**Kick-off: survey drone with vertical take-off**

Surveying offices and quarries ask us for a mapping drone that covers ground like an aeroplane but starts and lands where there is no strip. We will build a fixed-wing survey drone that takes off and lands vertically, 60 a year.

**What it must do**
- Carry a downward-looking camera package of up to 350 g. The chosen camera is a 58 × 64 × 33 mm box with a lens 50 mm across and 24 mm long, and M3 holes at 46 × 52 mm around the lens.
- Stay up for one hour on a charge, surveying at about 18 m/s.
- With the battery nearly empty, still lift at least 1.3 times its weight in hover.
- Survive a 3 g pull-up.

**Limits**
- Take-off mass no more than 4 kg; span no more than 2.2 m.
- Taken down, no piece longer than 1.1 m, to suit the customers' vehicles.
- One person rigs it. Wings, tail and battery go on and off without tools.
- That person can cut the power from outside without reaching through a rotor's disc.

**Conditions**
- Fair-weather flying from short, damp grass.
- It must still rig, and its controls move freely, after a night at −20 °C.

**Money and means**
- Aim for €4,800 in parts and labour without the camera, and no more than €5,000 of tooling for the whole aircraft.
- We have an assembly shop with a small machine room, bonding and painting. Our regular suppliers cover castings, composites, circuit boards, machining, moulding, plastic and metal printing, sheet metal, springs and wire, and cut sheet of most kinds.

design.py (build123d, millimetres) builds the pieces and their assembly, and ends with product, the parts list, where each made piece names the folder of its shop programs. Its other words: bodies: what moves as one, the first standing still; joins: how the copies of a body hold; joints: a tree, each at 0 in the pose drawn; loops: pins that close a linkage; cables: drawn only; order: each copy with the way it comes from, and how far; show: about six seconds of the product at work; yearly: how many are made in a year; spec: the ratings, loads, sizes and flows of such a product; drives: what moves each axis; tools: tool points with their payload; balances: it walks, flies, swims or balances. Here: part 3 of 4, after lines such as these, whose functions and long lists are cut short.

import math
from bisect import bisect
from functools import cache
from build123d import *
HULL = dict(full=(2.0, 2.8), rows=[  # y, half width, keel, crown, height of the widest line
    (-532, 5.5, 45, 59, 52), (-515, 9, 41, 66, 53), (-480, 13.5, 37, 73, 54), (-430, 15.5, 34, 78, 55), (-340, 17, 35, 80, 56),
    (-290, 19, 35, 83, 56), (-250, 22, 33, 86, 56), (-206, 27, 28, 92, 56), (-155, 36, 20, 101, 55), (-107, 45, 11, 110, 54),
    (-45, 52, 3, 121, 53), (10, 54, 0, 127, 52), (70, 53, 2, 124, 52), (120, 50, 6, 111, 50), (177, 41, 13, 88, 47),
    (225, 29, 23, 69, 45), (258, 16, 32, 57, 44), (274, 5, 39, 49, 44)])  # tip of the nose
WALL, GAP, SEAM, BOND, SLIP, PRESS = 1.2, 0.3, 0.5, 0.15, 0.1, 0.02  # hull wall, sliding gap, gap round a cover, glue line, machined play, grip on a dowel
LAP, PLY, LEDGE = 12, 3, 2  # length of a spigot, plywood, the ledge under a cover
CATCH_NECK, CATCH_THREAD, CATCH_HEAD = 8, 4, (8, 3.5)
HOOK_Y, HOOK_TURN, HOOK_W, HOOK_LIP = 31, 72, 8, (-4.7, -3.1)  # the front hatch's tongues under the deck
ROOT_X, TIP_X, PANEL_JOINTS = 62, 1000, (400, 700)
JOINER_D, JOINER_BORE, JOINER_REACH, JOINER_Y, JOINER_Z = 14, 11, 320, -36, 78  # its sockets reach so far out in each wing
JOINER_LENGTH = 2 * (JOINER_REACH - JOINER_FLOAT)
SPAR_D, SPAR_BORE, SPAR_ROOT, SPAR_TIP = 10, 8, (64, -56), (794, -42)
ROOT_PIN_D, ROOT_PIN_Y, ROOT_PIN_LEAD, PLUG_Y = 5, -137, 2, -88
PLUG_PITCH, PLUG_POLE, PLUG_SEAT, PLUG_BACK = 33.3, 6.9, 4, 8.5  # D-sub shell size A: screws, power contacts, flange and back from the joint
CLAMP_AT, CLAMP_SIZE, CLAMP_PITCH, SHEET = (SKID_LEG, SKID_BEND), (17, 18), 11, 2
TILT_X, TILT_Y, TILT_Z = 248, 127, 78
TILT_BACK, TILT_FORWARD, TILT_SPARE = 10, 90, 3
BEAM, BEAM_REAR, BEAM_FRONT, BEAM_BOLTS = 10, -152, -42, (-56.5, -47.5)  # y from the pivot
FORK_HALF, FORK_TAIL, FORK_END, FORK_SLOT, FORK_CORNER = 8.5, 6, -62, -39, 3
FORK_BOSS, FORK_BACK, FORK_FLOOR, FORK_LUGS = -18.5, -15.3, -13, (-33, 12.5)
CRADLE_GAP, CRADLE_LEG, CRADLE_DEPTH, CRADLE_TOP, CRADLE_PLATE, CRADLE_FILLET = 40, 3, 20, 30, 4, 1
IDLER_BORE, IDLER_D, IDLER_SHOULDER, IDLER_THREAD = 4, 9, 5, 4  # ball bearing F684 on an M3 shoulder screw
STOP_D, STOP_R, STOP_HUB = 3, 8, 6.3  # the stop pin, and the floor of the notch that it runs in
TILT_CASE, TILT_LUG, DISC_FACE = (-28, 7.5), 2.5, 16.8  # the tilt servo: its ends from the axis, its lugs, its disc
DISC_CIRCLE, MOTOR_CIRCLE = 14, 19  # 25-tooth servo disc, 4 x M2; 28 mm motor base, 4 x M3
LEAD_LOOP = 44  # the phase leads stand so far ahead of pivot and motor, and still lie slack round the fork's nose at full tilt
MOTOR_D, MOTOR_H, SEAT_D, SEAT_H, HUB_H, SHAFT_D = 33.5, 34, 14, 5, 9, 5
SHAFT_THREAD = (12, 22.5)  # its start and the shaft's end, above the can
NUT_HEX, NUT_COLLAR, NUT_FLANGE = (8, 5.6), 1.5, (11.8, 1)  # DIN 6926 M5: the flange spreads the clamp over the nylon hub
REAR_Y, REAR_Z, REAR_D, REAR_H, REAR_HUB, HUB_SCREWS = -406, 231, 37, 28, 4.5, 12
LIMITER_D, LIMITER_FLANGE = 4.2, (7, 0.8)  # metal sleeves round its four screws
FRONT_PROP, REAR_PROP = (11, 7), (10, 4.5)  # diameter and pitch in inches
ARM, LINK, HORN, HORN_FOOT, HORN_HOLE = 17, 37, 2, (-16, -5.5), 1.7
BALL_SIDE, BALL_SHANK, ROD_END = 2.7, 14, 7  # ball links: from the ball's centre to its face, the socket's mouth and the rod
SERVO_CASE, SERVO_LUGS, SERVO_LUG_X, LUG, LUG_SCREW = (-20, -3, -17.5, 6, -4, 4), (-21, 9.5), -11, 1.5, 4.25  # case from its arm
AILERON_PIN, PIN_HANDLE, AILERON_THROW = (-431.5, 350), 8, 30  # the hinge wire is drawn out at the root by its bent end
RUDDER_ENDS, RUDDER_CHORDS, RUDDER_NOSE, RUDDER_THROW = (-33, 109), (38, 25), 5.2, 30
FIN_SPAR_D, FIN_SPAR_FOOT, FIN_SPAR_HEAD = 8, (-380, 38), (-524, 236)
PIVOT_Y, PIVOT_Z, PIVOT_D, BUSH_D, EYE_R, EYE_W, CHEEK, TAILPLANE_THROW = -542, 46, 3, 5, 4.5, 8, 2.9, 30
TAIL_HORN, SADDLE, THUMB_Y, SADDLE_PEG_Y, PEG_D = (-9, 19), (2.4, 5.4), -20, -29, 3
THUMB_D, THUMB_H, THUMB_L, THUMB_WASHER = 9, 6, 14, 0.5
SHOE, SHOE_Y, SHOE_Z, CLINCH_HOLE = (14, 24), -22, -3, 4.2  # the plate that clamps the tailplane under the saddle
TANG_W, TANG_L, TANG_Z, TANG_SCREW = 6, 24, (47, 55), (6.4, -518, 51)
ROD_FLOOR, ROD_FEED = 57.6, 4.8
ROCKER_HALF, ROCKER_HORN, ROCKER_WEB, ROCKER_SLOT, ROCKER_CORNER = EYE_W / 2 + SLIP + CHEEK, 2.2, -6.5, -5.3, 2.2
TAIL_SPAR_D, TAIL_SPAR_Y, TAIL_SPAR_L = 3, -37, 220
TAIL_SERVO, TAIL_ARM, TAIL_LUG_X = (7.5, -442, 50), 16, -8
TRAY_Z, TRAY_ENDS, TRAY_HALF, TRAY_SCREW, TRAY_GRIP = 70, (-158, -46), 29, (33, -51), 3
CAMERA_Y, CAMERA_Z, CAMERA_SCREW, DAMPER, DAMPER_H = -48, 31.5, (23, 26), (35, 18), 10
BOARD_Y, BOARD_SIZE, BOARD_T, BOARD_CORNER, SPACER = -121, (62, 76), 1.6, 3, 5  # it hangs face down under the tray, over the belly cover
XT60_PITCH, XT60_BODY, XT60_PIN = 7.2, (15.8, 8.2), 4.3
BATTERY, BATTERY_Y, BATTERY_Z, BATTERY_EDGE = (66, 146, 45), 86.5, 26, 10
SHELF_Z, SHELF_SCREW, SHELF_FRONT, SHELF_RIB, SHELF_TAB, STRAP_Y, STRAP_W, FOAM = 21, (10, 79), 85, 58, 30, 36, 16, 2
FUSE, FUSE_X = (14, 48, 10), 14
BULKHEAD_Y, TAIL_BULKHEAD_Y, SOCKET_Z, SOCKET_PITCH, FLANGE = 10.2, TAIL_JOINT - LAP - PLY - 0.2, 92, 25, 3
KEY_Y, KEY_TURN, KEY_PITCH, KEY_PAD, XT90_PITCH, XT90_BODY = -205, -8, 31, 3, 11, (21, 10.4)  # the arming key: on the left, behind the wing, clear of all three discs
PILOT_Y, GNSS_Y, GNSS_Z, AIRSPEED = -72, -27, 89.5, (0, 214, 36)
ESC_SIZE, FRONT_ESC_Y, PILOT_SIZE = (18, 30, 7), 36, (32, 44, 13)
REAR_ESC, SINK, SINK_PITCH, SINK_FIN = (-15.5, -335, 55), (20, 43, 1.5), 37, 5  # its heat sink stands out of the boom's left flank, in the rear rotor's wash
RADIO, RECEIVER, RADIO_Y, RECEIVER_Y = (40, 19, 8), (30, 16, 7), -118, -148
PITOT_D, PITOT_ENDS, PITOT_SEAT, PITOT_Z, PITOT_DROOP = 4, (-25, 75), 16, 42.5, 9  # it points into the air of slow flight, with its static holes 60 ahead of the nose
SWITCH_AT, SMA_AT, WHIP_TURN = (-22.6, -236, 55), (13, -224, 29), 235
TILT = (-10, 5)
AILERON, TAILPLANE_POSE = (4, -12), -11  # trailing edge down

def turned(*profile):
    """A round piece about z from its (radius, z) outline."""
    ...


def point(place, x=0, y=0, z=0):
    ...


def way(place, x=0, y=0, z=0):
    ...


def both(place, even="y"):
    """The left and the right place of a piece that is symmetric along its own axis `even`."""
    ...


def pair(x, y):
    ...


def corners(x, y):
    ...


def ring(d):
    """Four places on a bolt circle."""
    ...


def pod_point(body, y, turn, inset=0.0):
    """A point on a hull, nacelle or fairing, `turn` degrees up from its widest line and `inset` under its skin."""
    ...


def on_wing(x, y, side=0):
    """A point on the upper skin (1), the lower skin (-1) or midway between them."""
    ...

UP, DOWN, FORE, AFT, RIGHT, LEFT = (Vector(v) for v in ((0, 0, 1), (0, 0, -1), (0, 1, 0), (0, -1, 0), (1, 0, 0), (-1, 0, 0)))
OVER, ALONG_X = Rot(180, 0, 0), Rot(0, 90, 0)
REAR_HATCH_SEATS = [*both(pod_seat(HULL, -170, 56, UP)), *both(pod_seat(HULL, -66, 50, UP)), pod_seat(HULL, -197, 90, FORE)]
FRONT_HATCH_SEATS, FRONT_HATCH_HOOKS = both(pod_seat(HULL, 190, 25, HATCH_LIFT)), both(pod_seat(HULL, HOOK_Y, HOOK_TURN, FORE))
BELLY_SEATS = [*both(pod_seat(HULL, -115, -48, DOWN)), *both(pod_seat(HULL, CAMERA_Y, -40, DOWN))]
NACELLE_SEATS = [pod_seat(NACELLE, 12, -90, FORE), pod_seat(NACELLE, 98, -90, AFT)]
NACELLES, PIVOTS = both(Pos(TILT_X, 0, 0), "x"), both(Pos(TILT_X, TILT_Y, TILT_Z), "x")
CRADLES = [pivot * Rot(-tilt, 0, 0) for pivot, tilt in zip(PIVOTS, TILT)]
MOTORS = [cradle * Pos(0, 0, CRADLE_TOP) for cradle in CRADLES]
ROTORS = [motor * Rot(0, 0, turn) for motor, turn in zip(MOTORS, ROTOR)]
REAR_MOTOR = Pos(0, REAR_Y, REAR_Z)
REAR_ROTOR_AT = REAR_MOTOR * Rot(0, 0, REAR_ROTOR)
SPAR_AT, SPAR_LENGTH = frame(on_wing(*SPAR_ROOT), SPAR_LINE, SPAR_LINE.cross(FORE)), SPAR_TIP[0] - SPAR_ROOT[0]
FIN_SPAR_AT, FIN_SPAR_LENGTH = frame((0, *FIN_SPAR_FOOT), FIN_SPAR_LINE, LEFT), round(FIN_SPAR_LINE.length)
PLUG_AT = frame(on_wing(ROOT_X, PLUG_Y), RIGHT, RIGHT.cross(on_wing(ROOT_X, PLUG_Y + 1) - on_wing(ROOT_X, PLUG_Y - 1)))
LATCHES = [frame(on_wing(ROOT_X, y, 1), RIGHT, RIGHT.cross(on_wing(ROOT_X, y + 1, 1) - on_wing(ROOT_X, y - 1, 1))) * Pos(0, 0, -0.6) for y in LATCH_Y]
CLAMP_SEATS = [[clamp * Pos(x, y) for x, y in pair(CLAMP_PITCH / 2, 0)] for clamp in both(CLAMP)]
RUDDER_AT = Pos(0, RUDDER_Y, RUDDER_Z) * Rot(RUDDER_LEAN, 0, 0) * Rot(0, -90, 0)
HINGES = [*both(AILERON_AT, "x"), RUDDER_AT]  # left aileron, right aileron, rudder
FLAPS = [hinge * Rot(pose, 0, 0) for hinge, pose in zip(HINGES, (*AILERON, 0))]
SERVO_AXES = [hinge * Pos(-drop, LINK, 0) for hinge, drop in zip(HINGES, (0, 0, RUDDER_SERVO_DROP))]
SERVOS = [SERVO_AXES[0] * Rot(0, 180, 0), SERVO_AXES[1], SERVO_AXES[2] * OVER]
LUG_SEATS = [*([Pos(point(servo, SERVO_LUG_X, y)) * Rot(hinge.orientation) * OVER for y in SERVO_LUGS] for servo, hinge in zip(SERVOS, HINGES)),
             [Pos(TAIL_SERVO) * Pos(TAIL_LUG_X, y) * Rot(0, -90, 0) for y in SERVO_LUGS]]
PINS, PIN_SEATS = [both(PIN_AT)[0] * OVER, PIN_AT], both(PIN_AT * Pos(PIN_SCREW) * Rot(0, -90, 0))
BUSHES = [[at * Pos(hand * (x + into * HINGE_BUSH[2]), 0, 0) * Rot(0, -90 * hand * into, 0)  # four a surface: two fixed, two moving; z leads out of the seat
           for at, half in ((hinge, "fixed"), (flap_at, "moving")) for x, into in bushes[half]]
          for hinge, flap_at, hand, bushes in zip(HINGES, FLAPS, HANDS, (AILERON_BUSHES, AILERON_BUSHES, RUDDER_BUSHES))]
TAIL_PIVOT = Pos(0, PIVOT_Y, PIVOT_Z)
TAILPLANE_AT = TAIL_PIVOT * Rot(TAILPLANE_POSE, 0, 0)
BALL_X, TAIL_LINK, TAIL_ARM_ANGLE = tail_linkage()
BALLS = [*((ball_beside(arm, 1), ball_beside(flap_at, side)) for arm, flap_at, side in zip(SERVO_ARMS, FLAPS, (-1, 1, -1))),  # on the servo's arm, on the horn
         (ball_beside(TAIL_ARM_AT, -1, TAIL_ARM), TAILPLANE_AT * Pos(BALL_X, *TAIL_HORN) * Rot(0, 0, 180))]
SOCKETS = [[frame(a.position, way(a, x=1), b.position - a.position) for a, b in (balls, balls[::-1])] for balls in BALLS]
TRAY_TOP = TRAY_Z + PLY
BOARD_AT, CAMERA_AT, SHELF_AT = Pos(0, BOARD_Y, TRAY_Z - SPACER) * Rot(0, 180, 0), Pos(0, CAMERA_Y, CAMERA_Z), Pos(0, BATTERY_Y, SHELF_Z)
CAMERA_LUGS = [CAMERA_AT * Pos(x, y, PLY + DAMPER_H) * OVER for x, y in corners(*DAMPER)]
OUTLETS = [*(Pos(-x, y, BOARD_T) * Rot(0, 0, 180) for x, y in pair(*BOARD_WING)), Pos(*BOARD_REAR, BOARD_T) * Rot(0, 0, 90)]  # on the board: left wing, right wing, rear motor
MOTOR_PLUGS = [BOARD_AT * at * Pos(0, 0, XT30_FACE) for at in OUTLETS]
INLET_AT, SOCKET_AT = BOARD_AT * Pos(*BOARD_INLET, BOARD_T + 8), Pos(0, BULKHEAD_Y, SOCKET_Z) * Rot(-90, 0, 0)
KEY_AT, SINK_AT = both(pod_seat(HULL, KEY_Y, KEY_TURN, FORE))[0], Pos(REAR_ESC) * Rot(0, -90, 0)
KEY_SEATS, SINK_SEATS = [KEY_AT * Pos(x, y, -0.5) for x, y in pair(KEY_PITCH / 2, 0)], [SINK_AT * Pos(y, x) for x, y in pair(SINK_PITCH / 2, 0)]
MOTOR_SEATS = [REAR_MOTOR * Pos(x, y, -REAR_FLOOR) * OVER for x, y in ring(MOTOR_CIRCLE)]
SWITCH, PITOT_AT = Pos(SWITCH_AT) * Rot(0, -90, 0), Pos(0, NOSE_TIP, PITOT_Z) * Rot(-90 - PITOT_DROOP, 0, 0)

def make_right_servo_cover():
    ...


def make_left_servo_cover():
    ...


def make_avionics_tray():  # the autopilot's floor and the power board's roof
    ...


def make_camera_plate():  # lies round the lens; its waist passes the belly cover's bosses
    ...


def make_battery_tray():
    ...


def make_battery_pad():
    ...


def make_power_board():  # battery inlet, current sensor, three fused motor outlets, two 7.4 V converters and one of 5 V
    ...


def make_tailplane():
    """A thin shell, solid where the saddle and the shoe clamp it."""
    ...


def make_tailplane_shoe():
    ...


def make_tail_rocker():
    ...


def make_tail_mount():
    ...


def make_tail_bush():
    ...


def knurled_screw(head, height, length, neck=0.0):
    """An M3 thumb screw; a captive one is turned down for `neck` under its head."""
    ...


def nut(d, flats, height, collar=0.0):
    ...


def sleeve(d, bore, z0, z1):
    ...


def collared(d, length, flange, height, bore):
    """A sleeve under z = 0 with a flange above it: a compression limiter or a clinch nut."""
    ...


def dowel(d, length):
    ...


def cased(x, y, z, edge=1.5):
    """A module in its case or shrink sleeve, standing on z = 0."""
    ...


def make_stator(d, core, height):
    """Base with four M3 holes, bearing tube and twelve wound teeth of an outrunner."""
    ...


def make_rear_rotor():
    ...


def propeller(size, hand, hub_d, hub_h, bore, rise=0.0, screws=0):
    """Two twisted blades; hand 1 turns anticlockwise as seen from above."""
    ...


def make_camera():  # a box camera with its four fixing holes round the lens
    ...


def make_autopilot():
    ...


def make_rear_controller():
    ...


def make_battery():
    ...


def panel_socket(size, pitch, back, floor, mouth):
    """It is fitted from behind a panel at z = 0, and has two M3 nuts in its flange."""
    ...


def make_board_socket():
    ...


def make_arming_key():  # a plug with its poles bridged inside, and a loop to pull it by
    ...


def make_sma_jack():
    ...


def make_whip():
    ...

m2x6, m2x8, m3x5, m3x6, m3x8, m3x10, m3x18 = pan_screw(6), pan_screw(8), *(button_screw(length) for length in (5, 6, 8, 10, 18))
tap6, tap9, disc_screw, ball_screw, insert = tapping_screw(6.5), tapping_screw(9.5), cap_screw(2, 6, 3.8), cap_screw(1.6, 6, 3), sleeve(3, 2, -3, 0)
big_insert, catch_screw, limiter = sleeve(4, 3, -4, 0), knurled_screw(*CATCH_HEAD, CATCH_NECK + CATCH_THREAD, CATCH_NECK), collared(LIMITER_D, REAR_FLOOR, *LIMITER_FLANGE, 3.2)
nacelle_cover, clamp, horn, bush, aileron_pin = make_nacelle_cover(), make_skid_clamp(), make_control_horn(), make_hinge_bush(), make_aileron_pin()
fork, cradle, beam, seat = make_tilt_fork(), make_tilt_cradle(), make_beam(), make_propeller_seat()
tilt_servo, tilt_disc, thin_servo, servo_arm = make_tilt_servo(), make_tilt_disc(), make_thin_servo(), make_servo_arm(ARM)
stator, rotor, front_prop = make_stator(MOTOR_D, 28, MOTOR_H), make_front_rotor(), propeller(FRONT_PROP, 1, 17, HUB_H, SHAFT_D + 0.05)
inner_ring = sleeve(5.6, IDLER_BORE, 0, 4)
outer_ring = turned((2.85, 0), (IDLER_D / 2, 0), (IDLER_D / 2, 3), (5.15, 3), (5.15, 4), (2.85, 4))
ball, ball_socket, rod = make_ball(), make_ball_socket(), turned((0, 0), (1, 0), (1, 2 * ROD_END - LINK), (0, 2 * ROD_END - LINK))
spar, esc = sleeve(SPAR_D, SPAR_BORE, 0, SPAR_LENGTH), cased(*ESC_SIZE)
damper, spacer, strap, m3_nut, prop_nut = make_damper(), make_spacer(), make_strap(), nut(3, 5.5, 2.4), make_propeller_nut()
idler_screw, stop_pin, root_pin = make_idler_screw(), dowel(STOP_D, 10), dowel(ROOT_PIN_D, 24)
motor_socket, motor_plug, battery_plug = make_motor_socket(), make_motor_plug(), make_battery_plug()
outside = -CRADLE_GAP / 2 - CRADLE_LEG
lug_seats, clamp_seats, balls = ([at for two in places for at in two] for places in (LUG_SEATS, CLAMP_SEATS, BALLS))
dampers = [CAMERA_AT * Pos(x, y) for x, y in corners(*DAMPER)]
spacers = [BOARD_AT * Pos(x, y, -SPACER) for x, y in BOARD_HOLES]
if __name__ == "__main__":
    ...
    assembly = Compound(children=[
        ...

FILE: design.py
        *[at * Pos(0, 0, LINK - ROD_END) * rod for at, _ in SOCKETS[:3]],  # Link rod
        SOCKETS[3][0] * Pos(0, 0, ROD_END) * dowel(2, TAIL_LINK - 2 * ROD_END),  # Tail rod-1
        Location() * make_left_servo_cover(),  # Left servo cover-1
        Location() * make_right_servo_cover(),  # Right servo cover-1
        *[s * Pos(0, 0, -LUG / 2) * insert for s in lug_seats],  # Servo insert
        *[s * Pos(0, 0, LUG_SCREW) * m2x8 for s in lug_seats],  # Servo screw, thread lock

        TAILPLANE_AT * make_tailplane(),  # Tailplane-1
        TAILPLANE_AT * Pos(-TAIL_SPAR_L / 2, TAIL_SPAR_Y, 0.8 - TAIL_SPAR_D / 2) * ALONG_X * dowel(TAIL_SPAR_D, TAIL_SPAR_L),  # Tailplane spar-1
        TAILPLANE_AT * Pos(0, 0, SHOE_Z - SHEET) * make_tailplane_shoe(),  # Tailplane shoe-1
        TAILPLANE_AT * Pos(0, THUMB_Y, SHOE_Z - SHEET) * OVER * collared(CLINCH_HOLE, 0.9, 6.3, 1.5, 3),  # Shoe nut-1
        TAILPLANE_AT * Pos(0, THUMB_Y, SADDLE[1]) * sleeve(7, 3.2, 0, THUMB_WASHER),  # Wave washer-1
        TAILPLANE_AT * Pos(0, THUMB_Y, SADDLE[1] + THUMB_WASHER) * knurled_screw(THUMB_D, THUMB_H, THUMB_L),  # Thumb screw-1
        TAILPLANE_AT * make_tail_rocker(),  # Tail rocker-1
        TAILPLANE_AT * Pos(0, SADDLE_PEG_Y, SADDLE[1] - 10) * dowel(PEG_D, 10),  # Tailplane pin-1
        TAILPLANE_AT * Pos(-ROCKER_HALF, 0, 0) * ALONG_X * dowel(PIVOT_D, 2 * ROCKER_HALF),  # Tail pivot pin-1
        TAIL_PIVOT * make_tail_mount(),  # Tail mount-1
        TAIL_PIVOT * Pos(-EYE_W / 2, 0, 0) * ALONG_X * make_tail_bush(),  # Tail bush-1
        Pos(TANG_SCREW) * ALONG_X * tap6,  # Tang screw-1

        *[at * nacelle_cover for at in NACELLES],  # Nacelle cover
        *[at * beam for at in PIVOTS],  # Nacelle beam
        *[at * Pos(0, FRONT_ESC_Y, TILT_Z - BEAM / 2 - ESC_SIZE[2]) * esc for at in NACELLES],  # Front speed controller
        *[at * fork for at in PIVOTS],  # Tilt fork
        *[at * Pos(0, y, -FORK_HALF) * OVER * m3x18 for at in PIVOTS for y in BEAM_BOLTS],  # Beam screw, thread lock
        *[at * tilt_servo for at in PIVOTS],  # Tilt servo
        *[at * Pos(FORK_TAIL + TILT_LUG, y, 0) * ALONG_X * m3x8 for at in PIVOTS for y in FORK_LUGS],  # Lug screw, thread lock
        *[at * tilt_disc for at in CRADLES],  # Tilt servo disc
        *[at * cradle for at in CRADLES],  # Tilt cradle
        *[at * Pos(-outside, y, z) * ALONG_X * disc_screw for at in CRADLES for y, z in ring(DISC_CIRCLE)],  # Disc screw, thread lock
        *[at * Pos(outside, 0, 0) * ALONG_X * outer_ring for at in CRADLES],  # Idler outer ring
        *[at * Pos(outside, 0, 0) * ALONG_X * inner_ring for at in PIVOTS],  # Idler inner ring
        *[at * Pos(FORK_BOSS, 0, 0) * Rot(0, -90, 0) * idler_screw for at in PIVOTS],  # Idler screw, thread lock

        *[at * Pos(outside, -STOP_R, 0) * ALONG_X * stop_pin for at in PIVOTS],  # Stop pin
        *[at * stator for at in MOTORS],  # Front motor stator
        *[at * Pos(x, y, -CRADLE_PLATE) * OVER * m3x8 for at in MOTORS for x, y in ring(MOTOR_CIRCLE)],  # Front motor screw, thread lock
        *[at * rotor for at in ROTORS],  # Front motor rotor
        *[at * Pos(0, 0, MOTOR_H) * seat for at in ROTORS],  # Propeller seat
        *[at * Pos(0, 0, MOTOR_H + SEAT_H) * front_prop for at in ROTORS],  # Front propeller
        *[at * Pos(0, 0, MOTOR_H + SEAT_H + HUB_H) * prop_nut for at in ROTORS],  # Propeller nut

        FIN_SPAR_AT * ALONG_X * sleeve(FIN_SPAR_D, FIN_SPAR_D - 2, 0, FIN_SPAR_LENGTH),  # Fin spar-1
        REAR_MOTOR * make_stator(REAR_D, 31, REAR_H),  # Rear motor stator-1
        *[s * limiter for s in MOTOR_SEATS],  # Motor sleeve
        *[s * Pos(0, 0, LIMITER_FLANGE[1]) * m3x10 for s in MOTOR_SEATS],  # Rear motor screw, thread lock
        REAR_ROTOR_AT * make_rear_rotor(),  # Rear motor rotor-1
        REAR_ROTOR_AT * Pos(0, 0, REAR_H) * propeller(REAR_PROP, -1, 19, REAR_HUB, 4.05, 7, HUB_SCREWS),  # Rear propeller-1
        *[REAR_ROTOR_AT * Pos(0, y, REAR_H + REAR_HUB) * m3x8 for y in (-HUB_SCREWS / 2, HUB_SCREWS / 2)],  # Propeller screw, thread lock
        SINK_AT * make_rear_controller(),  # Rear speed controller-1
        *[s * insert for s in SINK_SEATS],  # Controller insert
        *[s * Pos(0, 0, SINK[2]) * m2x6 for s in SINK_SEATS],  # Controller screw, thread lock

        Pos(0, 0, TRAY_Z) * make_avionics_tray(),  # Avionics tray-1
        *[Pos(x, y, TRAY_Z) * OVER * tap9 for x, y in pair(*TRAY_SCREW)],  # Tray screw
        BOARD_AT * make_power_board(),  # Power board-1
        *[BOARD_AT * at * motor_socket for at in OUTLETS],  # Motor socket
        INLET_AT * make_board_socket(),  # Board socket-1
        INLET_AT * battery_plug,  # Board plug-1
        *[at * motor_plug for at in MOTOR_PLUGS],  # Motor plug
        *[at * spacer for at in spacers],  # Board spacer
        *[at * Pos(0, 0, -PLY) * OVER * m3_nut for at in spacers],  # Spacer nut, thread lock
        *[at * Pos(0, 0, SPACER + BOARD_T) * m3x5 for at in spacers],  # Board screw, thread lock
        Pos(0, PILOT_Y, TRAY_TOP) * make_autopilot(),  # Autopilot-1
        Pos(0, GNSS_Y, GNSS_Z) * cased(34, 34, 11, 3),  # Satellite receiver-1
        Pos(0, RADIO_Y, TRAY_TOP) * cased(*RADIO),  # Telemetry radio-1
        Pos(0, RECEIVER_Y, TRAY_TOP) * cased(*RECEIVER),  # Pilot's receiver-1
        CAMERA_AT * make_camera_plate(),  # Camera plate-1
        CAMERA_AT * Pos(0, 0, PLY) * make_camera(),  # Camera-1
        *[CAMERA_AT * Pos(x, y) * OVER * m3x6 for x, y in corners(*CAMERA_SCREW)],  # Camera screw, thread lock
        *[at * Pos(0, 0, PLY) * damper for at in dampers],  # Camera damper
        *[at * OVER * m3x6 for at in dampers],  # Lower damper screw, thread lock
        *[s * big_insert for s in CAMERA_LUGS],  # Damper insert
        KEY_AT * Pos(0, 0, -KEY_PAD) * panel_socket(XT90_BODY, KEY_PITCH, -12, KEY_PAD - 10, KEY_PAD),  # Key socket-1
        *[s * m3x6 for s in KEY_SEATS],  # Key socket screw, thread lock
        KEY_AT * make_arming_key(),  # Arming key-1
        SWITCH * turned((0, -12), (4, -12), (4, 0), (5.5, 0), (5.5, 1.2), (2.8, 1.2), (2.8, 2.4), (0, 2.4)),  # Arming switch-1
        SWITCH * Pos(0, 0, -4.5) * nut(8, 10, 2),  # Switch nut-1
        Pos(SMA_AT) * make_sma_jack(),  # Antenna jack-1
        Pos(SMA_AT) * Pos(0, 0, -2) * nut(6.35, 8, 2),  # Antenna nut-1
        Pos(SMA_AT) * Rot(0, 0, WHIP_TURN) * make_whip(),  # Antenna-1

        SHELF_AT * make_battery_tray(),  # Battery tray-1
        *[SHELF_AT * Pos(x, y, PLY) * tap9 for x, y in pair(*SHELF_SCREW)],  # Battery tray screw
        SHELF_AT * Pos(0, 0, PLY) * make_battery_pad(),  # Battery pad-1
        Pos(0, BATTERY_Y, BATTERY_Z) * make_battery(),  # Battery-1
        Pos(FUSE_X, BATTERY_Y, BATTERY_Z + BATTERY[2]) * cased(*FUSE),  # Main fuse-1
        *[SHELF_AT * Pos(0, y, 0) * strap for y in (-STRAP_Y, STRAP_Y)],  # Battery strap
        SOCKET_AT * panel_socket(XT60_BODY, SOCKET_PITCH, -6, 1, 8),  # Battery socket-1
        *[SOCKET_AT * Pos(x, y, PLY) * m3x6 for x, y in pair(SOCKET_PITCH / 2, 0)],  # Battery socket screw, thread lock
        SOCKET_AT * battery_plug,  # Battery plug-1
        Pos(AIRSPEED) * cased(16, 20, 11),  # Airspeed sensor-1
        PITOT_AT * sleeve(PITOT_D, 1.5, *PITOT_ENDS),  # Pitot tube-1
    ])


# ---- The product

def made(name, material, finish, **more):
    return {name: {"folder": name.lower().replace(" ", "_"), "material": material, "finish": finish, **more}}


def bought(name, what, finish, grams=None, material=None, threads=None):
    given = {"bought": what, "finish": finish, "grams": grams, "material": material, "threads": threads}
    return {name: {key: value for key, value in given.items() if value}}


def thread(male, d, pitch, start, end):
    return {"male": male, "d": d, "pitch": pitch, "from": list(start), "to": list(end)}


def copy(name, k=1):
    return f"{name}-{k}"


def copies(name, count, k=1):
    """The k-th set of `count` copies."""
    return [copy(name, (k - 1) * count + n + 1) for n in range(count)]


def put(names, source=None, travel=20, **more):
    step = {"put": [names] if isinstance(names, str) else names, **more}
    return {**step, "from": list(source), "travel": travel} if source is not None else step


def group(name, *first_to_last):
    return {"group": name, "steps": list(first_to_last)}


def put_at(name, seats, first=1):
    """Screws or inserts, each along its own seat's axis."""
    return [put(copy(name, first + n), way(at, z=1), 14) for n, at in enumerate(seats)]


def hinge(name, on, moves, place, axis, **more):
    return {"name": name, "type": "hinge", "on": on, "moves": moves, "at": list(place.position), "axis": list(axis), **more}


WHITE, GREY, BLACK, CARBON, STEEL, YELLOW = "#eeeeea paint", "#d9dae0 paint", "#17181a paint", "#4d525e paint", "stainless steel", "#e8c21a plastic"
SIDES, SURFACES = ("left", "right"), ("left aileron", "right aileron", "rudder")
LOCKED = ", thread lock"
HATCH_SCREW, LINK_SCREW, IDLER_SCREW = "Hatch screw, nylon patch", "Link screw" + LOCKED, "Idler screw" + LOCKED
FRONT_MOTOR = "brushless outrunner motor 2816, 620 Kv, 6S, 420 W, 19 N thrust from 18 V at 23 A, two ball bearings, sensorless"
REAR_MOTOR_NAME = "brushless outrunner motor 3112, 720 Kv, 6S, 400 W, 18 N thrust from 18 V at 22 A, two ball bearings, sensorless"
TILT_SERVO = "digital servo 35.5 x 15, 7.4 V, 1.3 N m, metal gears 300:1, potentiometer, with 25T disc"
SURFACE_SERVO = "digital wing servo 23.5 x 8, 7.4 V, 0.5 N m, metal gears, potentiometer, with arm"
TAILPLANE_SERVO = "digital micro servo 23.5 x 8 with upright lugs, 7.4 V, 0.5 N m, metal gears, potentiometer, with arm"
IDLER, BALL_LINK, ESC = "flanged ball bearing F684ZZ 4x9x4", "ball link M2 with tapped ball", "brushless speed controller ESC 40 A 6S, sensorless"
BASE_THREADS = [thread(False, 3, 0.5, (x, y, 0), (x, y, 4.8)) for x, y in ring(MOTOR_CIRCLE)]
PANELS = [f"{side.title()} {part} panel" for side in SIDES for part in ("inner", "middle", "tip")]
FLANGE_THREADS = {pitch: [thread(False, 3, 0.5, (x, y, 0), (x, y, -FLANGE)) for x, y in pair(pitch / 2, 0)] for pitch in (SOCKET_PITCH, KEY_PITCH)}

PIECES = {
    **{key: value for name in ("Centre hull", "Nose", "Tail", "Nacelle cover", "Left servo cover", "Right servo cover", *PANELS) for key, value in made(name, "PA12", WHITE).items()},
    **made("Rear hatch", "PA12", GREY), **made("Front hatch", "PA12", GREY),
    **made("Belly cover", "PA12", BLACK), **made("Tail servo cover", "PA12", BLACK), **made("Tailplane servo cover", "PA12", BLACK), **made("Rudder", "PA12", BLACK),
    **made("Left aileron", "PA12", CARBON), **made("Right aileron", "PA12", CARBON), **made("Tailplane", "PA12", CARBON),
    **made("Tail rocker", "aluminium 6061-T6", "#1c1c1e anodised aluminium"), **made("Tail mount", "aluminium 6061-T6", "#0e7f7c anodised aluminium"),
    **made("Tail bush", "phosphor bronze", "bronze"), **made("Hinge bush", "brass C360", "brass"),
    **made("Propeller seat", "aluminium 6061-T6", "aluminium"),
    **made("Tilt cradle", "aluminium 6061-T6", "aluminium"), **made("Tilt fork", "aluminium 6061-T6", "#1c1c1e anodised aluminium"),
    **made("Tailplane shoe", "aluminium 5052-H32", "#1c1c1e anodised aluminium"), **made("Skid clamp", "aluminium 5052-H32", "#1c1c1e anodised aluminium"),
    **made("Control horn", "phenolic laminate", "black plastic"), **made("Window", "acrylic", "clear"), **made("Battery pad", "foam", "black foam"),
    **{key: value for name in ("Front bulkhead", "Tail bulkhead", "Avionics tray", "Camera plate", "Battery tray") for key, value in made(name, "plywood", "varnished birch").items()},
    **{key: value for name in ("Aileron pin", "Rudder pin") for key, value in made(name, "stainless spring steel 301", STEEL).items()},
    **made("Left wing skid", "stainless spring steel 301", "blackened steel"), **made("Right wing skid", "stainless spring steel 301", "blackened steel"),
    **made("Power board", "FR4", "green"),

    **bought("Wing spar", f"carbon fibre tube {SPAR_D} x {SPAR_BORE} x {SPAR_LENGTH}", BLACK, 32, "carbon fibre"),
    **bought("Wing joiner", f"carbon fibre tube {JOINER_D} x {JOINER_BORE} x {JOINER_LENGTH}", BLACK, 58, "carbon fibre"),
    **bought("Fin spar", f"carbon fibre tube 8 x 6 x {FIN_SPAR_LENGTH}", BLACK, 8, "carbon fibre"),
    **bought("Tailplane spar", f"carbon fibre rod 3 x {TAIL_SPAR_L}", BLACK, 2.4, "carbon fibre"),
    **bought("Nacelle beam", "carbon fibre square tube 10 x 10 x 1, 110 long, cross-drilled", BLACK, 6, "carbon fibre"),
    **bought("Front motor stator", FRONT_MOTOR, "#1b1b1e paint", 62, threads=BASE_THREADS),
    **bought("Front motor rotor", FRONT_MOTOR, "#1b1b1e paint", 46, threads=[thread(True, SHAFT_D, 0.8, *((0, 0, MOTOR_H + z) for z in SHAFT_THREAD))]),
    **bought("Rear motor stator", REAR_MOTOR_NAME, "#1b1b1e paint", 58, threads=BASE_THREADS),
    **bought("Rear motor rotor", REAR_MOTOR_NAME, "#1b1b1e paint", 38,
             threads=[thread(False, 3, 0.5, (0, y, REAR_H), (0, y, REAR_H - 5)) for y in (-HUB_SCREWS / 2, HUB_SCREWS / 2)]),
    **bought("Front propeller", "propeller 11 x 7, carbon-filled nylon, anticlockwise", "#6b7080 plastic", 17),
    **bought("Rear propeller", "propeller 10 x 4.5, carbon, clockwise", "#5a5e6c plastic", 11),
    **bought("Tilt servo", TILT_SERVO, "black plastic", 40),
    **bought("Tilt servo disc", TILT_SERVO, "#1c1c1e anodised aluminium", 3, threads=[thread(False, 2, 0.4, (CRADLE_GAP / 2, y, z), (DISC_FACE, y, z)) for y, z in ring(DISC_CIRCLE)]),
    **bought("Surface servo", SURFACE_SERVO, "#8e1c2a anodised aluminium", 8.5), **bought("Surface servo arm", SURFACE_SERVO, "black plastic", 0.5),
    **bought("Tailplane servo", TAILPLANE_SERVO, "#8e1c2a anodised aluminium", 8.5), **bought("Tailplane servo arm", TAILPLANE_SERVO, "black plastic", 0.5),
    **bought("Idler inner ring", IDLER, "steel", 0.4), **bought("Idler outer ring", IDLER, "steel", 0.7),
    **bought(IDLER_SCREW, "low-head shoulder screw 4 x 5, M3, stainless", STEEL, 1, threads=[thread(True, 3, 0.5, (0, 0, 0), (0, 0, -IDLER_THREAD))]),
    **bought("Link ball", BALL_LINK, "brass", 0.3, threads=[thread(False, 1.6, 0.35, (BALL_SIDE, 0, 0), (-BALL_SIDE, 0, 0))]),
    **bought("Link socket", BALL_LINK, "black plastic", 0.3, threads=[thread(False, 2, 0.4, (0, 0, BALL_SHANK), (0, 0, 6))]),
    **bought("Tail rod", f"push rod M2 x {TAIL_LINK - 2 * ROD_END}, stainless, threaded at both ends", STEEL, 2,
             threads=[thread(True, 2, 0.4, (0, 0, z), (0, 0, z + 10)) for z in (0, TAIL_LINK - 2 * ROD_END - 10)]),
    **bought("Thumb screw", f"knurled thumb screw M3 x {THUMB_L}, stainless with locking patch, in a red aluminium head", "#c8142d anodised aluminium", 1.8,
             threads=[thread(True, 3, 0.5, (0, 0, 0), (0, 0, -THUMB_L))]),
    **bought("Catch screw", "captive knurled thumb screw M3 x 12, stainless", "blackened steel", 1.7,  # once turned through the hatch's own insert it stays there
             threads=[thread(True, 3, 0.5, (0, 0, -CATCH_NECK), (0, 0, -CATCH_NECK - CATCH_THREAD))]),
    **bought("Motor sleeve", "flanged compression limiter M3 x 5, aluminium", "aluminium", 0.15),
    **bought("Wing latch", "miniature over-centre draw latch with sprung loop, stainless", STEEL, 2.5), **bought("Latch keeper", "keeper for draw latch, stainless", STEEL, 0.5),
    **bought("Root plug", "D-sub 7W2 plug, 40 A power contacts", "zinc steel", 9), **bought("Root socket", "D-sub 7W2 socket on float bushes, 40 A power contacts", "zinc steel", 9),
    **bought("Front speed controller", ESC, "#20242c plastic", 20), **bought("Rear speed controller", ESC + ", potted on a finned heat sink with two lugs", "#1c1c1e anodised aluminium", 26),
    **bought("Autopilot", "autopilot 5 V 2.5 W, two IMUs, barometer, 10 outputs on two servo rails, top-entry sockets, on damping tape", "#e0701c plastic", 32),
    **bought("Satellite receiver", "RTK GNSS receiver with patch antenna, 5 V 0.8 W", "#c9b79a plastic", 32),
    **bought("Telemetry radio", "telemetry radio 900 MHz, 5 V 1 W", "#1f4fa0 plastic", 14),
    **bought("Pilot's receiver", "RC receiver 2.4 GHz with ceramic antenna, 5 V 0.4 W", "#20242c plastic", 5),
    **bought("Airspeed sensor", "differential pressure airspeed sensor with compass, 5 V", "#20242c plastic", 5),  # in the nose, away from the battery's leads
    **bought("Pitot tube", "pitot-static tube 4 x 100", "aluminium", 4),
    **bought("Camera", "mapping camera 26 MP with 25 mm lens, 12-28 V 4 W", "#2a2a2d plastic", 300,
             threads=[thread(False, 3, 0.5, (x, y, 0), (x, y, 4)) for x, y in corners(*CAMERA_SCREW)]),
    **bought("Camera damper", "rubber bobbin mount 8 x 10, M3 male-female", "black rubber", 1.2,
             threads=[thread(False, 3, 0.5, (0, 0, 0), (0, 0, 3.6)), thread(True, 3, 0.5, (0, 0, DAMPER_H), (0, 0, DAMPER_H + 4))]),
    **bought("Board spacer", "hexagon spacer M3 x 5, male-female", "brass", 1,
             threads=[thread(True, 3, 0.5, (0, 0, 0), (0, 0, -6)), thread(False, 3, 0.5, (0, 0, SPACER), (0, 0, 1))]),
    **bought("Battery", "lithium-ion battery pack 6S2P 21700, 21.6 V 10 Ah 216 Wh, 90 A, with protection, thermistor and lifting loop", "#2456b8 plastic", 900),
    **bought("Main fuse", "bolt-down fuse MIDI 60 A 32 V, sleeved with its lugs", "#20242c plastic", 12),
    **bought("Battery strap", "hook-and-loop strap 16 x 260", "black fabric", 4, "fabric"),
    **bought("Battery socket", "XT60E-M panel socket, 60 A", YELLOW, 6, threads=FLANGE_THREADS[SOCKET_PITCH]), **bought("Board socket", "XT60PB-M board socket, 60 A", YELLOW, 4),
    **bought("Battery plug", "XT60-F plug, 60 A", YELLOW, 4), **bought("Board plug", "XT60-F plug, 60 A", YELLOW, 4),
    **bought("Key socket", "XT90E-M panel socket, 90 A", YELLOW, 10, threads=FLANGE_THREADS[KEY_PITCH]),
    **bought("Arming key", "XT90-S anti-spark loop key, 90 A, the emergency stop", "#c8142d plastic", 10),
    **bought("Motor socket", "XT30UPB-F board socket, 30 A", YELLOW, 1), **bought("Motor plug", "XT30U-M plug, 30 A", YELLOW, 1),
    **bought("Arming switch", "push button switch M8 with lamp, 5 V", "black plastic", 3, threads=[thread(True, 8, 0.75, (0, 0, 0), (0, 0, -8))]),
    **bought("Switch nut", "panel nut M8 x 0.75", "brass", 0.6, threads=[thread(False, 8, 0.75, (0, 0, 0), (0, 0, 2))]),
    **bought("Antenna jack", "SMA bulkhead jack 1/4-36", "gold", 3, threads=[thread(True, 6.35, 0.706, (0, 0, 4), (0, 0, -8))]),
    **bought("Antenna nut", "SMA nut 1/4-36", "gold", 0.4, threads=[thread(False, 6.35, 0.706, (0, 0, 0), (0, 0, 2))]),
    **bought("Antenna", "hinged whip antenna 900 MHz, SMA", "black plastic", 8, threads=[thread(False, 6.35, 0.706, (0, 0, -3), (0, 0, -8.5))]),

    **{name: {"bought": size, "finish": STEEL} for size, names in {
        "ISO7045 M2x6": [HATCH_SCREW, "Clamp screw" + LOCKED, "Controller screw" + LOCKED], "ISO7045 M2x8": ["Servo screw" + LOCKED],
        "ISO4762 M1.6x6": [LINK_SCREW], "ISO7380 M3x5": ["Board screw" + LOCKED],
        "ISO7380 M3x6": ["Camera screw" + LOCKED, "Lower damper screw" + LOCKED, "Battery socket screw" + LOCKED, "Key socket screw" + LOCKED],
        "ISO7380 M3x8": ["Lug screw" + LOCKED, "Front motor screw" + LOCKED, "Propeller screw" + LOCKED], "ISO7380 M3x18": ["Beam screw" + LOCKED],
        "TAPPING 2.2x6.5": ["Root plug screw", "Root socket screw", "Latch screw", "Keeper screw", "Pin screw"],
        "ISO7380 M3x10": ["Rear motor screw" + LOCKED], "DIN137 M3": ["Wave washer"], "CLINCH M3": ["Shoe nut"], f"ROD M2x{LINK - 2 * ROD_END}": ["Link rod"],
        "TAPPING 2.2x9.5": ["Tray screw", "Battery tray screw"], "ISO4032 M3": ["Spacer nut" + LOCKED],
        "ISO2338 5x24": ["Root pin"], "ISO2338 3x10": ["Stop pin", "Tailplane pin"], "ISO2338 3x14": ["Tail pivot pin"]}.items() for name in names},
    **bought("Disc screw" + LOCKED, "ISO4762 M2x6", "blackened steel"),
    **bought("Propeller nut", "flanged nylon-insert lock nut DIN 6926 M5", "blackened steel", 2.2, threads=[thread(False, SHAFT_D, 0.8, (0, 0, 0), (0, 0, NUT_HEX[1]))]),
    **bought("Tang screw", "TAPPING 2.2x6.5", "blackened steel"),
    **{f"{name} insert": {"bought": "INSERT M2x3"} for name in ("Hatch", "Servo", "Clamp", "Controller")},
    **{f"{name} insert": {"bought": "INSERT M3x4"} for name in ("Catch", "Damper")},
}

RODS, BOARD_SOCKETS = [*copies("Link rod", 3), "Tail rod-1"], ["Board socket-1", *copies("Motor socket", 3)]
BODIES, JOINS, JOINTS, LOOPS, DRIVES = {"airframe": ["Centre hull-1"]}, [], [], [], []
for k, side in enumerate(SIDES, 1):
    inner, middle, tip = (copy(name) for name in PANELS[3 * k - 3:3 * k])
    BODIES[f"{side} cradle"] = [copy(name, k) for name in ("Tilt cradle", "Tilt servo disc", "Idler outer ring", "Front motor stator")] \
        + copies("Disc screw" + LOCKED, 4, k) + copies("Front motor screw" + LOCKED, 4, k)
    BODIES[f"{side} rotor"] = [copy(name, k) for name in ("Front motor rotor", "Propeller seat", "Front propeller", "Propeller nut")]
    JOINS += [[inner, middle, "glue"], [middle, tip, "glue"], [copy("Wing spar", k), inner, "glue"],
              [copy("Root pin", k), inner, "glue"], [copy("Nacelle beam", k), inner, "glue"],
              [copy("Front speed controller", k), copy("Nacelle beam", k), "glue"], [copy("Idler outer ring", k), copy("Tilt cradle", k), "glue"],
              [copy("Stop pin", k), copy("Tilt fork", k), "press"],
              *([name, inner, "press"] for name in (copy("Hatch insert", 8 + 2 * k), copy("Hatch insert", 9 + 2 * k))),
              *([name, middle, "press"] for name in copies("Servo insert", 2, k) + copies("Clamp insert", 2, k))]
    # The rotors tilt fully forward only in flight: on the ground their blades would strike it
    JOINTS += [hinge(f"{side} tilt", "airframe", f"{side} cradle", PIVOTS[k - 1], LEFT, range=[-TILT_BACK - TILT[k - 1], TILT_FORWARD - TILT[k - 1]], lifted=True),
               hinge(f"{side} rotor", f"{side} cradle", f"{side} rotor", MOTORS[k - 1], way(MOTORS[k - 1], z=1))]
    DRIVES += [{"joint": f"{side} tilt", "by": [copy("Tilt servo", k), copy("Tilt servo disc", k)], "rated": 0.5, "peak": 1.3, "speed": 300},
               {"joint": f"{side} rotor", "by": [copy("Front motor stator", k), copy("Front motor rotor", k)], "rated": 0.25, "peak": 0.34, "speed": 54000}]
# Each link is made up on the bench: its rod is bonded into both sockets at the jig's length
JOINS += [[rod, socket, "glue"] for k, rod in enumerate(RODS, 1) for socket in copies("Link socket", 2, k)]
for k, (name, pose, throw) in enumerate(zip(SURFACES, (*AILERON, 0), (AILERON_THROW, AILERON_THROW, RUDDER_THROW)), 1):
    axis, surface, bushes = way(HINGES[k - 1], x=1), copy(name.capitalize()), copies("Hinge bush", 4, k)
    BODIES |= {name: [surface, copy("Control horn", k), *bushes[2:], copy("Link ball", 2 * k), copy(LINK_SCREW, 2 * k)],
               f"{name} servo": [copy("Surface servo arm", k), copy("Link ball", 2 * k - 1), copy(LINK_SCREW, 2 * k - 1)],
               f"{name} link": [RODS[k - 1], *copies("Link socket", 2, k)]}
    JOINS += [[copy("Control horn", k), surface, "glue"], *([bush, surface, "glue"] for bush in bushes[2:]),
              *([bush, copy((PANELS[1], PANELS[4], "Tail")[k - 1]), "glue"] for bush in bushes[:2])]
    JOINTS += [hinge(name, "airframe", name, HINGES[k - 1], axis, range=[-throw - pose, throw - pose]),
               hinge(f"{name} servo", "airframe", f"{name} servo", SERVO_AXES[k - 1], axis), hinge(f"{name} link", name, f"{name} link", BALLS[k - 1][1], axis)]
    LOOPS += [{"between": [f"{name} link", f"{name} servo"], "at": list(BALLS[k - 1][0].position), "axis": list(axis)}]
    DRIVES += [{"joint": name, "by": [copy("Surface servo", k), copy("Surface servo arm", k)], "rated": 0.18, "peak": 0.5, "speed": 400}]
BODIES |= {"rear rotor": ["Rear motor rotor-1", "Rear propeller-1", *copies("Propeller screw" + LOCKED, 2)],
           "tailplane": ["Tail rocker-1", "Tailplane-1", "Tailplane spar-1", "Tailplane shoe-1", "Shoe nut-1", "Thumb screw-1", "Wave washer-1", "Tailplane pin-1",
                         "Tail pivot pin-1", "Link ball-8", copy(LINK_SCREW, 8)],
           "tailplane servo": ["Tailplane servo arm-1", "Link ball-7", copy(LINK_SCREW, 7)], "tailplane link": ["Tail rod-1", *copies("Link socket", 2, 4)]}
JOINTS += [hinge("rear rotor", "airframe", "rear rotor", REAR_MOTOR, DOWN),
           hinge("tailplane", "airframe", "tailplane", TAIL_PIVOT, RIGHT, range=[-TAILPLANE_THROW - TAILPLANE_POSE, TAILPLANE_THROW - TAILPLANE_POSE]),
           hinge("tailplane servo", "airframe", "tailplane servo", Pos(TAIL_SERVO), RIGHT), hinge("tailplane link", "tailplane", "tailplane link", BALLS[3][1], RIGHT)]
LOOPS += [{"between": ["tailplane link", "tailplane servo"], "at": list(BALLS[3][0].position), "axis": list(RIGHT)}]
DRIVES += [{"joint": "rear rotor", "by": ["Rear motor stator-1", "Rear motor rotor-1"], "rated": 0.24, "peak": 0.29, "speed": 67000},
           {"joint": "tailplane", "by": ["Tailplane servo-1", "Tailplane servo arm-1"], "rated": 0.16, "peak": 0.46, "speed": 230}]  # the least over its range
JOINS += [[copy(a), copy(b), "glue"] for a, b in (
    ("Nose", "Centre hull"), ("Tail", "Centre hull"), ("Front bulkhead", "Centre hull"), ("Tail bulkhead", "Tail"), ("Fin spar", "Tail"),
    ("Rudder pin", "Tail"), ("Tail mount", "Tail"), ("Tail bush", "Tail mount"), ("Tailplane spar", "Tailplane"), ("Tailplane shoe", "Tailplane"), ("Window", "Belly cover"),
    ("Satellite receiver", "Centre hull"), ("Autopilot", "Avionics tray"), ("Telemetry radio", "Avionics tray"),
    ("Pilot's receiver", "Avionics tray"), ("Battery pad", "Battery tray"), ("Airspeed sensor", "Nose"), ("Pitot tube", "Nose"), ("Main fuse", "Battery"))]
JOINS += [[copy(a), copy(b), "press"] for a, b in (
    ("Tail pivot pin", "Tail rocker"), ("Tailplane pin", "Tail rocker"), ("Shoe nut", "Tailplane shoe"),
    ("Battery plug", "Battery socket"), ("Board plug", "Board socket"), ("Arming key", "Key socket"))]
JOINS += [*([name, copy(shell), "press"] for shell, names in {
              "Centre hull": copies("Hatch insert", 9) + copies("Damper insert", 4), "Nose": copies("Catch insert", 2), "Front hatch": copies("Catch insert", 2, 2),
              "Tail": copies("Servo insert", 4, 2) + copies("Controller insert", 2)}.items() for name in names),
          *([name, "Power board-1", "solder"] for name in BOARD_SOCKETS), *([copy("Motor plug", n), copy("Motor socket", n), "press"] for n in (1, 2, 3)),
          *([name, "Battery-1", "tie"] for name in copies("Battery strap", 2))]
# The rear motor's sleeves are bonded with epoxy rated to 120 C, screwed to a flat jig while it cures
JOINS += [[name, "Tail-1", "glue"] for name in copies("Motor sleeve", 4)]


def servo_steps(k, cover):
    """Servo k goes into its pocket, and the cover clamps it."""
    out = way(LUG_SEATS[k - 1][0], z=1)
    servo = [copy("Surface servo", k), copy("Surface servo arm", k)] if k < 4 else ["Tailplane servo-1", "Tailplane servo arm-1"]
    return [put(servo, out, 30), put(cover, out, 30), *put_at("Servo screw" + LOCKED, LUG_SEATS[k - 1], 2 * k - 1)]


def link_group(k):
    return group(f"link {k}", put(RODS[k - 1]),
                 *(put([copy("Link ball", n), copy("Link socket", n)], way(at, z=-1), 10) for n, at in enumerate(SOCKETS[k - 1], 2 * k - 1)))


def link_screw(k, end):
    return put(copy(LINK_SCREW, 2 * k - 1 + end), way(BALLS[k - 1][end], x=1), 10)


def link_steps(k):
    return [link_group(k), put(f"@link {k}", way(HINGES[k - 1], z=-1)), link_screw(k, 0), link_screw(k, 1)]


def surface_group(k):
    """An aileron or the rudder with its horn and two bushes; the bush beside a knuckle's gap goes in through that gap."""
    name, at, bushes = SURFACES[k - 1], FLAPS[k - 1], BUSHES[k - 1]
    return group(name, put(copy(name.capitalize())), put(copy("Control horn", k), way(at, z=-1)), *put_at("Hinge bush", bushes[2:3], 4 * k - 1),
                 put(copy("Hinge bush", 4 * k), path=[list(way(bushes[3], z=4.5)), list(way(at, y=15))]))


def tilt_steps(k):
    up = way(CRADLES[k - 1], z=1)
    return [group(f"cradle {k}", put(copy("Tilt cradle", k)), put([copy("Idler outer ring", k), copy("Idler inner ring", k)], RIGHT, 10),
                  put([copy("Front motor stator", k), copy("Front motor rotor", k)], up), put(copies("Front motor screw" + LOCKED, 4, k), -up, 12)),
            group(f"tilt unit {k}", put(copy("Tilt fork", k)), put(copy("Stop pin", k), LEFT), put([copy("Tilt servo", k), copy("Tilt servo disc", k)], RIGHT, 30),
                  put(copies("Lug screw" + LOCKED, 2, k), RIGHT), put(f"@cradle {k}", up, 40), put(copy(IDLER_SCREW, k), LEFT),
                  put(copies("Disc screw" + LOCKED, 4, k), RIGHT))]


def wing_steps(k):
    side, out, spar_way = SIDES[k - 1], (LEFT, RIGHT)[k - 1], way(both(SPAR_AT)[k - 1], x=1)
    inner, middle, tip = (copy(name) for name in PANELS[3 * k - 3:3 * k])
    seats, flap_at = [NACELLES[k - 1] * s for s in NACELLE_SEATS], FLAPS[k - 1]
    return [*tilt_steps(k), surface_group(k),
            group(f"{side} outer wing", put(middle), *put_at("Hinge bush", BUSHES[k - 1][:2], 4 * k - 3), put(tip, spar_way),
                  *put_at("Servo insert", LUG_SEATS[k - 1], 2 * k - 1), *put_at("Clamp insert", CLAMP_SEATS[k - 1], 2 * k - 1)),
            group(f"{side} wing", put(inner), put(f"@{side} outer wing", spar_way), put(copy("Wing spar", k), -spar_way, SPAR_LENGTH + 10),
                  put(f"@{side} aileron", way(flap_at, y=-1), 50), put(copy("Aileron pin", k), way(PINS[k - 1], x=-1), 800), *put_at("Pin screw", [PIN_SEATS[k - 1]], k),
                  *servo_steps(k, copy(f"{side.title()} servo cover")), *link_steps(k),
                  put(copy(f"{side.title()} wing skid"), DOWN), put(copy("Skid clamp", k), DOWN), *put_at("Clamp screw" + LOCKED, CLAMP_SEATS[k - 1], 2 * k - 1),
                  put(copy("Root pin", k), -out), put(copy("Root plug", k), -out),
                  put(copies("Root plug screw", 2, k), -out), put(copy("Nacelle beam", k), FORE, 150), put(f"@tilt unit {k}", FORE, 70),
                  put(copies("Beam screw" + LOCKED, 2, k), DOWN, 35), put(copy("Front speed controller", k), DOWN), *put_at("Hatch insert", seats, 8 + 2 * k),
                  put(copy("Nacelle cover", k), DOWN), *put_at(HATCH_SCREW, seats, 8 + 2 * k))]


def field_steps(k):
    """A wing is slid on the joiner and latched, and its propeller goes on."""
    up, latch_places = way(MOTORS[k - 1], z=1), [both(at)[k - 1] for at in LATCHES]
    return [put(f"@{SIDES[k - 1]} wing", (LEFT, RIGHT)[k - 1], JOINER_REACH),
            *(step for n, at in enumerate(latch_places, 2 * k - 1) for step in (
                put(copy("Wing latch", n), path=[list(way(at, x=-0.8)), list(way(at, z=15))]), put(copies("Latch screw", 2, n), way(at, z=1)))),
            *(put(copy(name, k), up, 30) for name in ("Propeller seat", "Front propeller", "Propeller nut"))]


ORDER = [
    put("Centre hull-1"), *put_at("Hatch insert", REAR_HATCH_SEATS), *put_at("Hatch insert", BELLY_SEATS, 6), *put_at("Damper insert", CAMERA_LUGS),
    *(step for k, out in ((1, LEFT), (2, RIGHT)) for step in (put(copy("Root socket", k), out), put(copies("Root socket screw", 2, k), out))),
    *(step for n, at in enumerate([both(at)[k] for k in (0, 1) for at in LATCHES], 1) for step in (put(copy("Latch keeper", n), way(at, z=1)), put(copy("Keeper screw", n), way(at, z=1)))),
    put("Antenna jack-1", path=[[0, 0, 17], [-3, 0, 0], [0, 260, 0]]), put("Antenna nut-1", DOWN),
    put("Arming switch-1", LEFT), put("Switch nut-1", path=[[14, 0, 0], [0, -40, 0]]),
    group("tray", put("Avionics tray-1"), put(copies("Board spacer", 4), DOWN), put(copies("Spacer nut" + LOCKED, 4), UP), put(["Telemetry radio-1", "Pilot's receiver-1"], UP)),
    put("@tray", path=[[0, TRAY_GRIP + 0.2, 0], [0, 0, -13], [0, 190, 0]]), put(copies("Tray screw", 2), DOWN, 70), put("Satellite receiver-1", FORE, 60),
    put("Key socket-1", path=[list(way(KEY_AT, z=-10)), [0, 110, -10], [0, 0, -60]]), *put_at("Key socket screw" + LOCKED, KEY_SEATS),
    group("bulkhead", put("Front bulkhead-1"), put("Battery socket-1", AFT), put(copies("Battery socket screw" + LOCKED, 2), FORE)), put("@bulkhead", FORE),
    group("nose", put("Nose-1"), *put_at("Catch insert", FRONT_HATCH_SEATS), put("Pitot tube-1", way(PITOT_AT, z=1), 40), put("Airspeed sensor-1", AFT, 230),
          put("Battery tray-1", AFT, 180), put(copies("Battery tray screw", 2), UP), put("Battery pad-1", AFT, 180)),
    put("@nose", FORE),
    surface_group(3), link_group(4),
    group("rocker", put("Tail rocker-1"), put("Tailplane pin-1", way(TAILPLANE_AT, z=1))),
    group("tail mount", put("Tail mount-1"), put("Tail bush-1", RIGHT)),
    group("tail", put("Tail-1"), put("Fin spar-1", -way(FIN_SPAR_AT, x=1), FIN_SPAR_LENGTH + 20), put("Tail bulkhead-1", FORE),
          *put_at("Servo insert", LUG_SEATS[2] + LUG_SEATS[3], 5), *put_at("Controller insert", SINK_SEATS), *put_at("Hinge bush", BUSHES[2][:2], 9),
          put(copies("Motor sleeve", 4), DOWN), put(["Rear motor stator-1", "Rear motor rotor-1"], UP, 30), put(copies("Rear motor screw" + LOCKED, 4), DOWN, 25),
          put("Rear speed controller-1", LEFT), *put_at("Controller screw" + LOCKED, SINK_SEATS),
          *servo_steps(4, "Tailplane servo cover-1"), put("@link 4", path=[[0, 0, -ROD_FEED], [0, -TAIL_LINK - 10, 0]]), link_screw(4, 0),
          put("@rudder", AFT, 60), put("Rudder pin-1", way(RUDDER_AT, x=1), 210), *servo_steps(3, "Tail servo cover-1"), *link_steps(3),
          put("@tail mount", AFT, 30), put("Tang screw-1", RIGHT), put("@rocker", way(TAILPLANE_AT, y=-1)), put("Tail pivot pin-1", RIGHT), link_screw(4, 1)),
    put("@tail", AFT), put("Antenna-1", DOWN, 10),
    # Board and camera go in by the belly, the autopilot by the rear hatch, and come out so
    group("board", put("Power board-1"), put(BOARD_SOCKETS, DOWN)),
    put("@board", path=[[0, 0, -21], [0, 57, 0], [0, 0, -60]]), put(copies("Board screw" + LOCKED, 4), DOWN, 25),

    put(copies("Motor plug", 3), path=[[0, 0, -8], [0, 8, 0], [0, 0, -50]]), put("Board plug-1", DOWN, 45), put("Autopilot-1", UP, 50), put(copies("Camera damper", 4), DOWN, 45),
    group("camera", put("Camera-1"), put("Camera plate-1", DOWN, 30), put(copies("Camera screw" + LOCKED, 4), DOWN)),
    put("@camera", DOWN, 70), put(copies("Lower damper screw" + LOCKED, 4), DOWN, 40),
    group("belly cover", put("Belly cover-1"), put("Window-1", UP, 30)), put("@belly cover", DOWN, 35), *put_at(HATCH_SCREW, BELLY_SEATS, 6),
    put("Rear hatch-1", UP, 50), *put_at(HATCH_SCREW, REAR_HATCH_SEATS),
    *wing_steps(1), *wing_steps(2), put("Wing joiner-1", RIGHT, 400), *field_steps(1), *field_steps(2),
    group("tailplane", put("Tailplane shoe-1"), put("Shoe nut-1", way(TAILPLANE_AT, z=-1)), put("Tailplane-1", way(TAILPLANE_AT, z=1)), put("Tailplane spar-1", way(TAILPLANE_AT, z=-1))),
    put("@tailplane", way(TAILPLANE_AT, z=-1), 12), put("Wave washer-1", way(TAILPLANE_AT, z=1), 12), put("Thumb screw-1", way(TAILPLANE_AT, z=1), 16),
    put("Rear propeller-1", UP), put(copies("Propeller screw" + LOCKED, 2), UP),
    put("Battery-1", path=[[0, 0, 13], [0, 7, 0], [0, 0, 20], [0, 18, 12], [0, 10, 80]]), put("Main fuse-1", UP, 60), put(copies("Battery strap", 2), in_place="tied"),
    put("Battery plug-1", path=[[0, 28, 0], [0, 0, 60]]),
    group("front hatch", put("Front hatch-1"), *put_at("Catch insert", FRONT_HATCH_SEATS, 3)),
    put("@front hatch", path=[[0, 8, 0], [0, 10, 60]], turn={"at": list(pod_point(HULL, HOOK_Y, HOOK_TURN, 2 * WALL + GAP)), "axis": list(RIGHT), "angle": 6}),
    *put_at("Catch screw", FRONT_HATCH_SEATS),
    put("Arming key-1", way(KEY_AT, z=1))]  # nothing is live until this, the last step


def cable(d, colour, *way_points, moving=None):
    """A cable along straight runs between these corners, bent as gently as the runs allow. `moving`: the body that holds its last run."""
    points = [Vector(p) for p in way_points]
    runs = [b - a for a, b in zip(points, points[1:])]
    tangents = [0, *(math.tan(math.radians(a.get_angle(b)) / 2) for a, b in zip(runs, runs[1:])), 0]
    most = [run.length / (a + b) if a + b else math.inf for run, a, b in zip(runs, tangents, tangents[1:])]
    cuts = [0, *(t * min(a, b, 6 * d) for t, a, b in zip(tangents[1:], most, most[1:])), 0]
    through = []
    for start, run, a, b in zip(points, runs, cuts, cuts[1:]):
        for along in (a, run.length - b):
            place = start + run.normalized() * along
            if not through or (place - Vector(through[-1][1])).length > 0.5:
                through.append(["airframe", list(place), list(run.normalized())])
    through[-1][:2] = moving or "airframe", list(points[-1])
    return {"d": d, "finish": f"{colour} rubber", "through": through}


def lead(across, *way_points):
    """A servo's lead: ground, 7.4 V and signal side by side."""
    return [cable(CORE, colour, *(Vector(p) + across * CORE * n for p in way_points)) for n, colour in ((-1, "brown"), (0, "red"), (1, "orange"))]


def wing_cables(k, side):
    """From the root plug through the ribs' slots and the nacelle's belly; side is -1 on the left. The phase leads hang in a loop that allows the whole tilt."""
    plug, nacelle, motor = both(PLUG_AT)[k], NACELLES[k], MOTORS[k]
    rear, front, level = FRONT_ESC_Y - ESC_SIZE[1] / 2, FRONT_ESC_Y + ESC_SIZE[1] / 2, TILT_Z - BEAM / 2 - ESC_SIZE[2] / 2
    inside, poles = lambda *points: [point(nacelle, *p) for p in points], ("black", "red")[::side]

    def to_nacelle(y, x, low=65.5):
        start = Vector(side * (ROOT_X + PLUG_BACK), PLUG_Y + y, plug.position.Z)
        return [start, start + RIGHT * side * 15, on_wing(TILT_X - 28, PLUG_Y + y) + RIGHT * (side - 1) * (TILT_X - 28),
                *inside((x, PLUG_Y + y, 74), (x, -54, low), (x, 4, low + 1))]

    phases = [cable(POWER, "black", *inside((x, front, level), (x, front + 3, level), (wide, front + 13, level), (wide, 86, 89.6), (lane, 102, 89.6), (lane, TILT_Y + LEAD_LOOP, 89.6)),
                    point(motor, lane, LEAD_LOOP, 2.5), point(motor, lane, MOTOR_D / 2, 2.5), moving=f"{SIDES[k]} cradle")
              for x, wide, lane in ((-5, -7.8, -3), (3, 8.2, 0), (6.5, 11.2, 3))]
    return [*(cable(POWER, colour, *to_nacelle(y, x), *inside((x, 12, level), (x, rear, level))) for colour, y, x in ((poles[0], PLUG_POLE, -side * 6.5), (poles[1], -PLUG_POLE, side * 6.5))),
            cable(FLAT, "white", *to_nacelle(1.5 + side, -2.6), *inside((-2.6, 12, level), (-2.6, rear, level))),
            *lead(UP, *to_nacelle(1.5 - side, 2.6), *inside((4.8, 12, 64), (4.8, 55, 63), (12.8, 80, 68), (12.8, 90, 74), (12.8, TILT_Y + TILT_CASE[0], 74))),
            *lead(UP, *(Vector(side * p.X, p.Y, p.Z) for p in (point(PLUG_AT, PLUG_BACK, -2.5), on_wing(120, PLUG_Y - 2.5),
                  on_wing(245, PLUG_Y - 2.5) + UP * 2.5, on_wing(276, PLUG_Y) + UP * 1.5, on_wing(400, -78), point(SERVOS[1], -40, -5), point(SERVOS[1], SERVO_CASE[0], -5)))),
            *phases]


def twin(d, *way_points, ends):
    """A red and a black lead side by side; `ends` is the step from the middle of a two-pole plug to its red pole."""
    beside = (ends.normalized() + AFT + UP) * 0.42 * d
    points = [Vector(p) for p in way_points]
    return [cable(d, colour, *(p + beside * n for p in points[:-2]), *(p + ends * n for p in points[-2:])) for n, colour in ((1, "red"), (-1, "black"))]
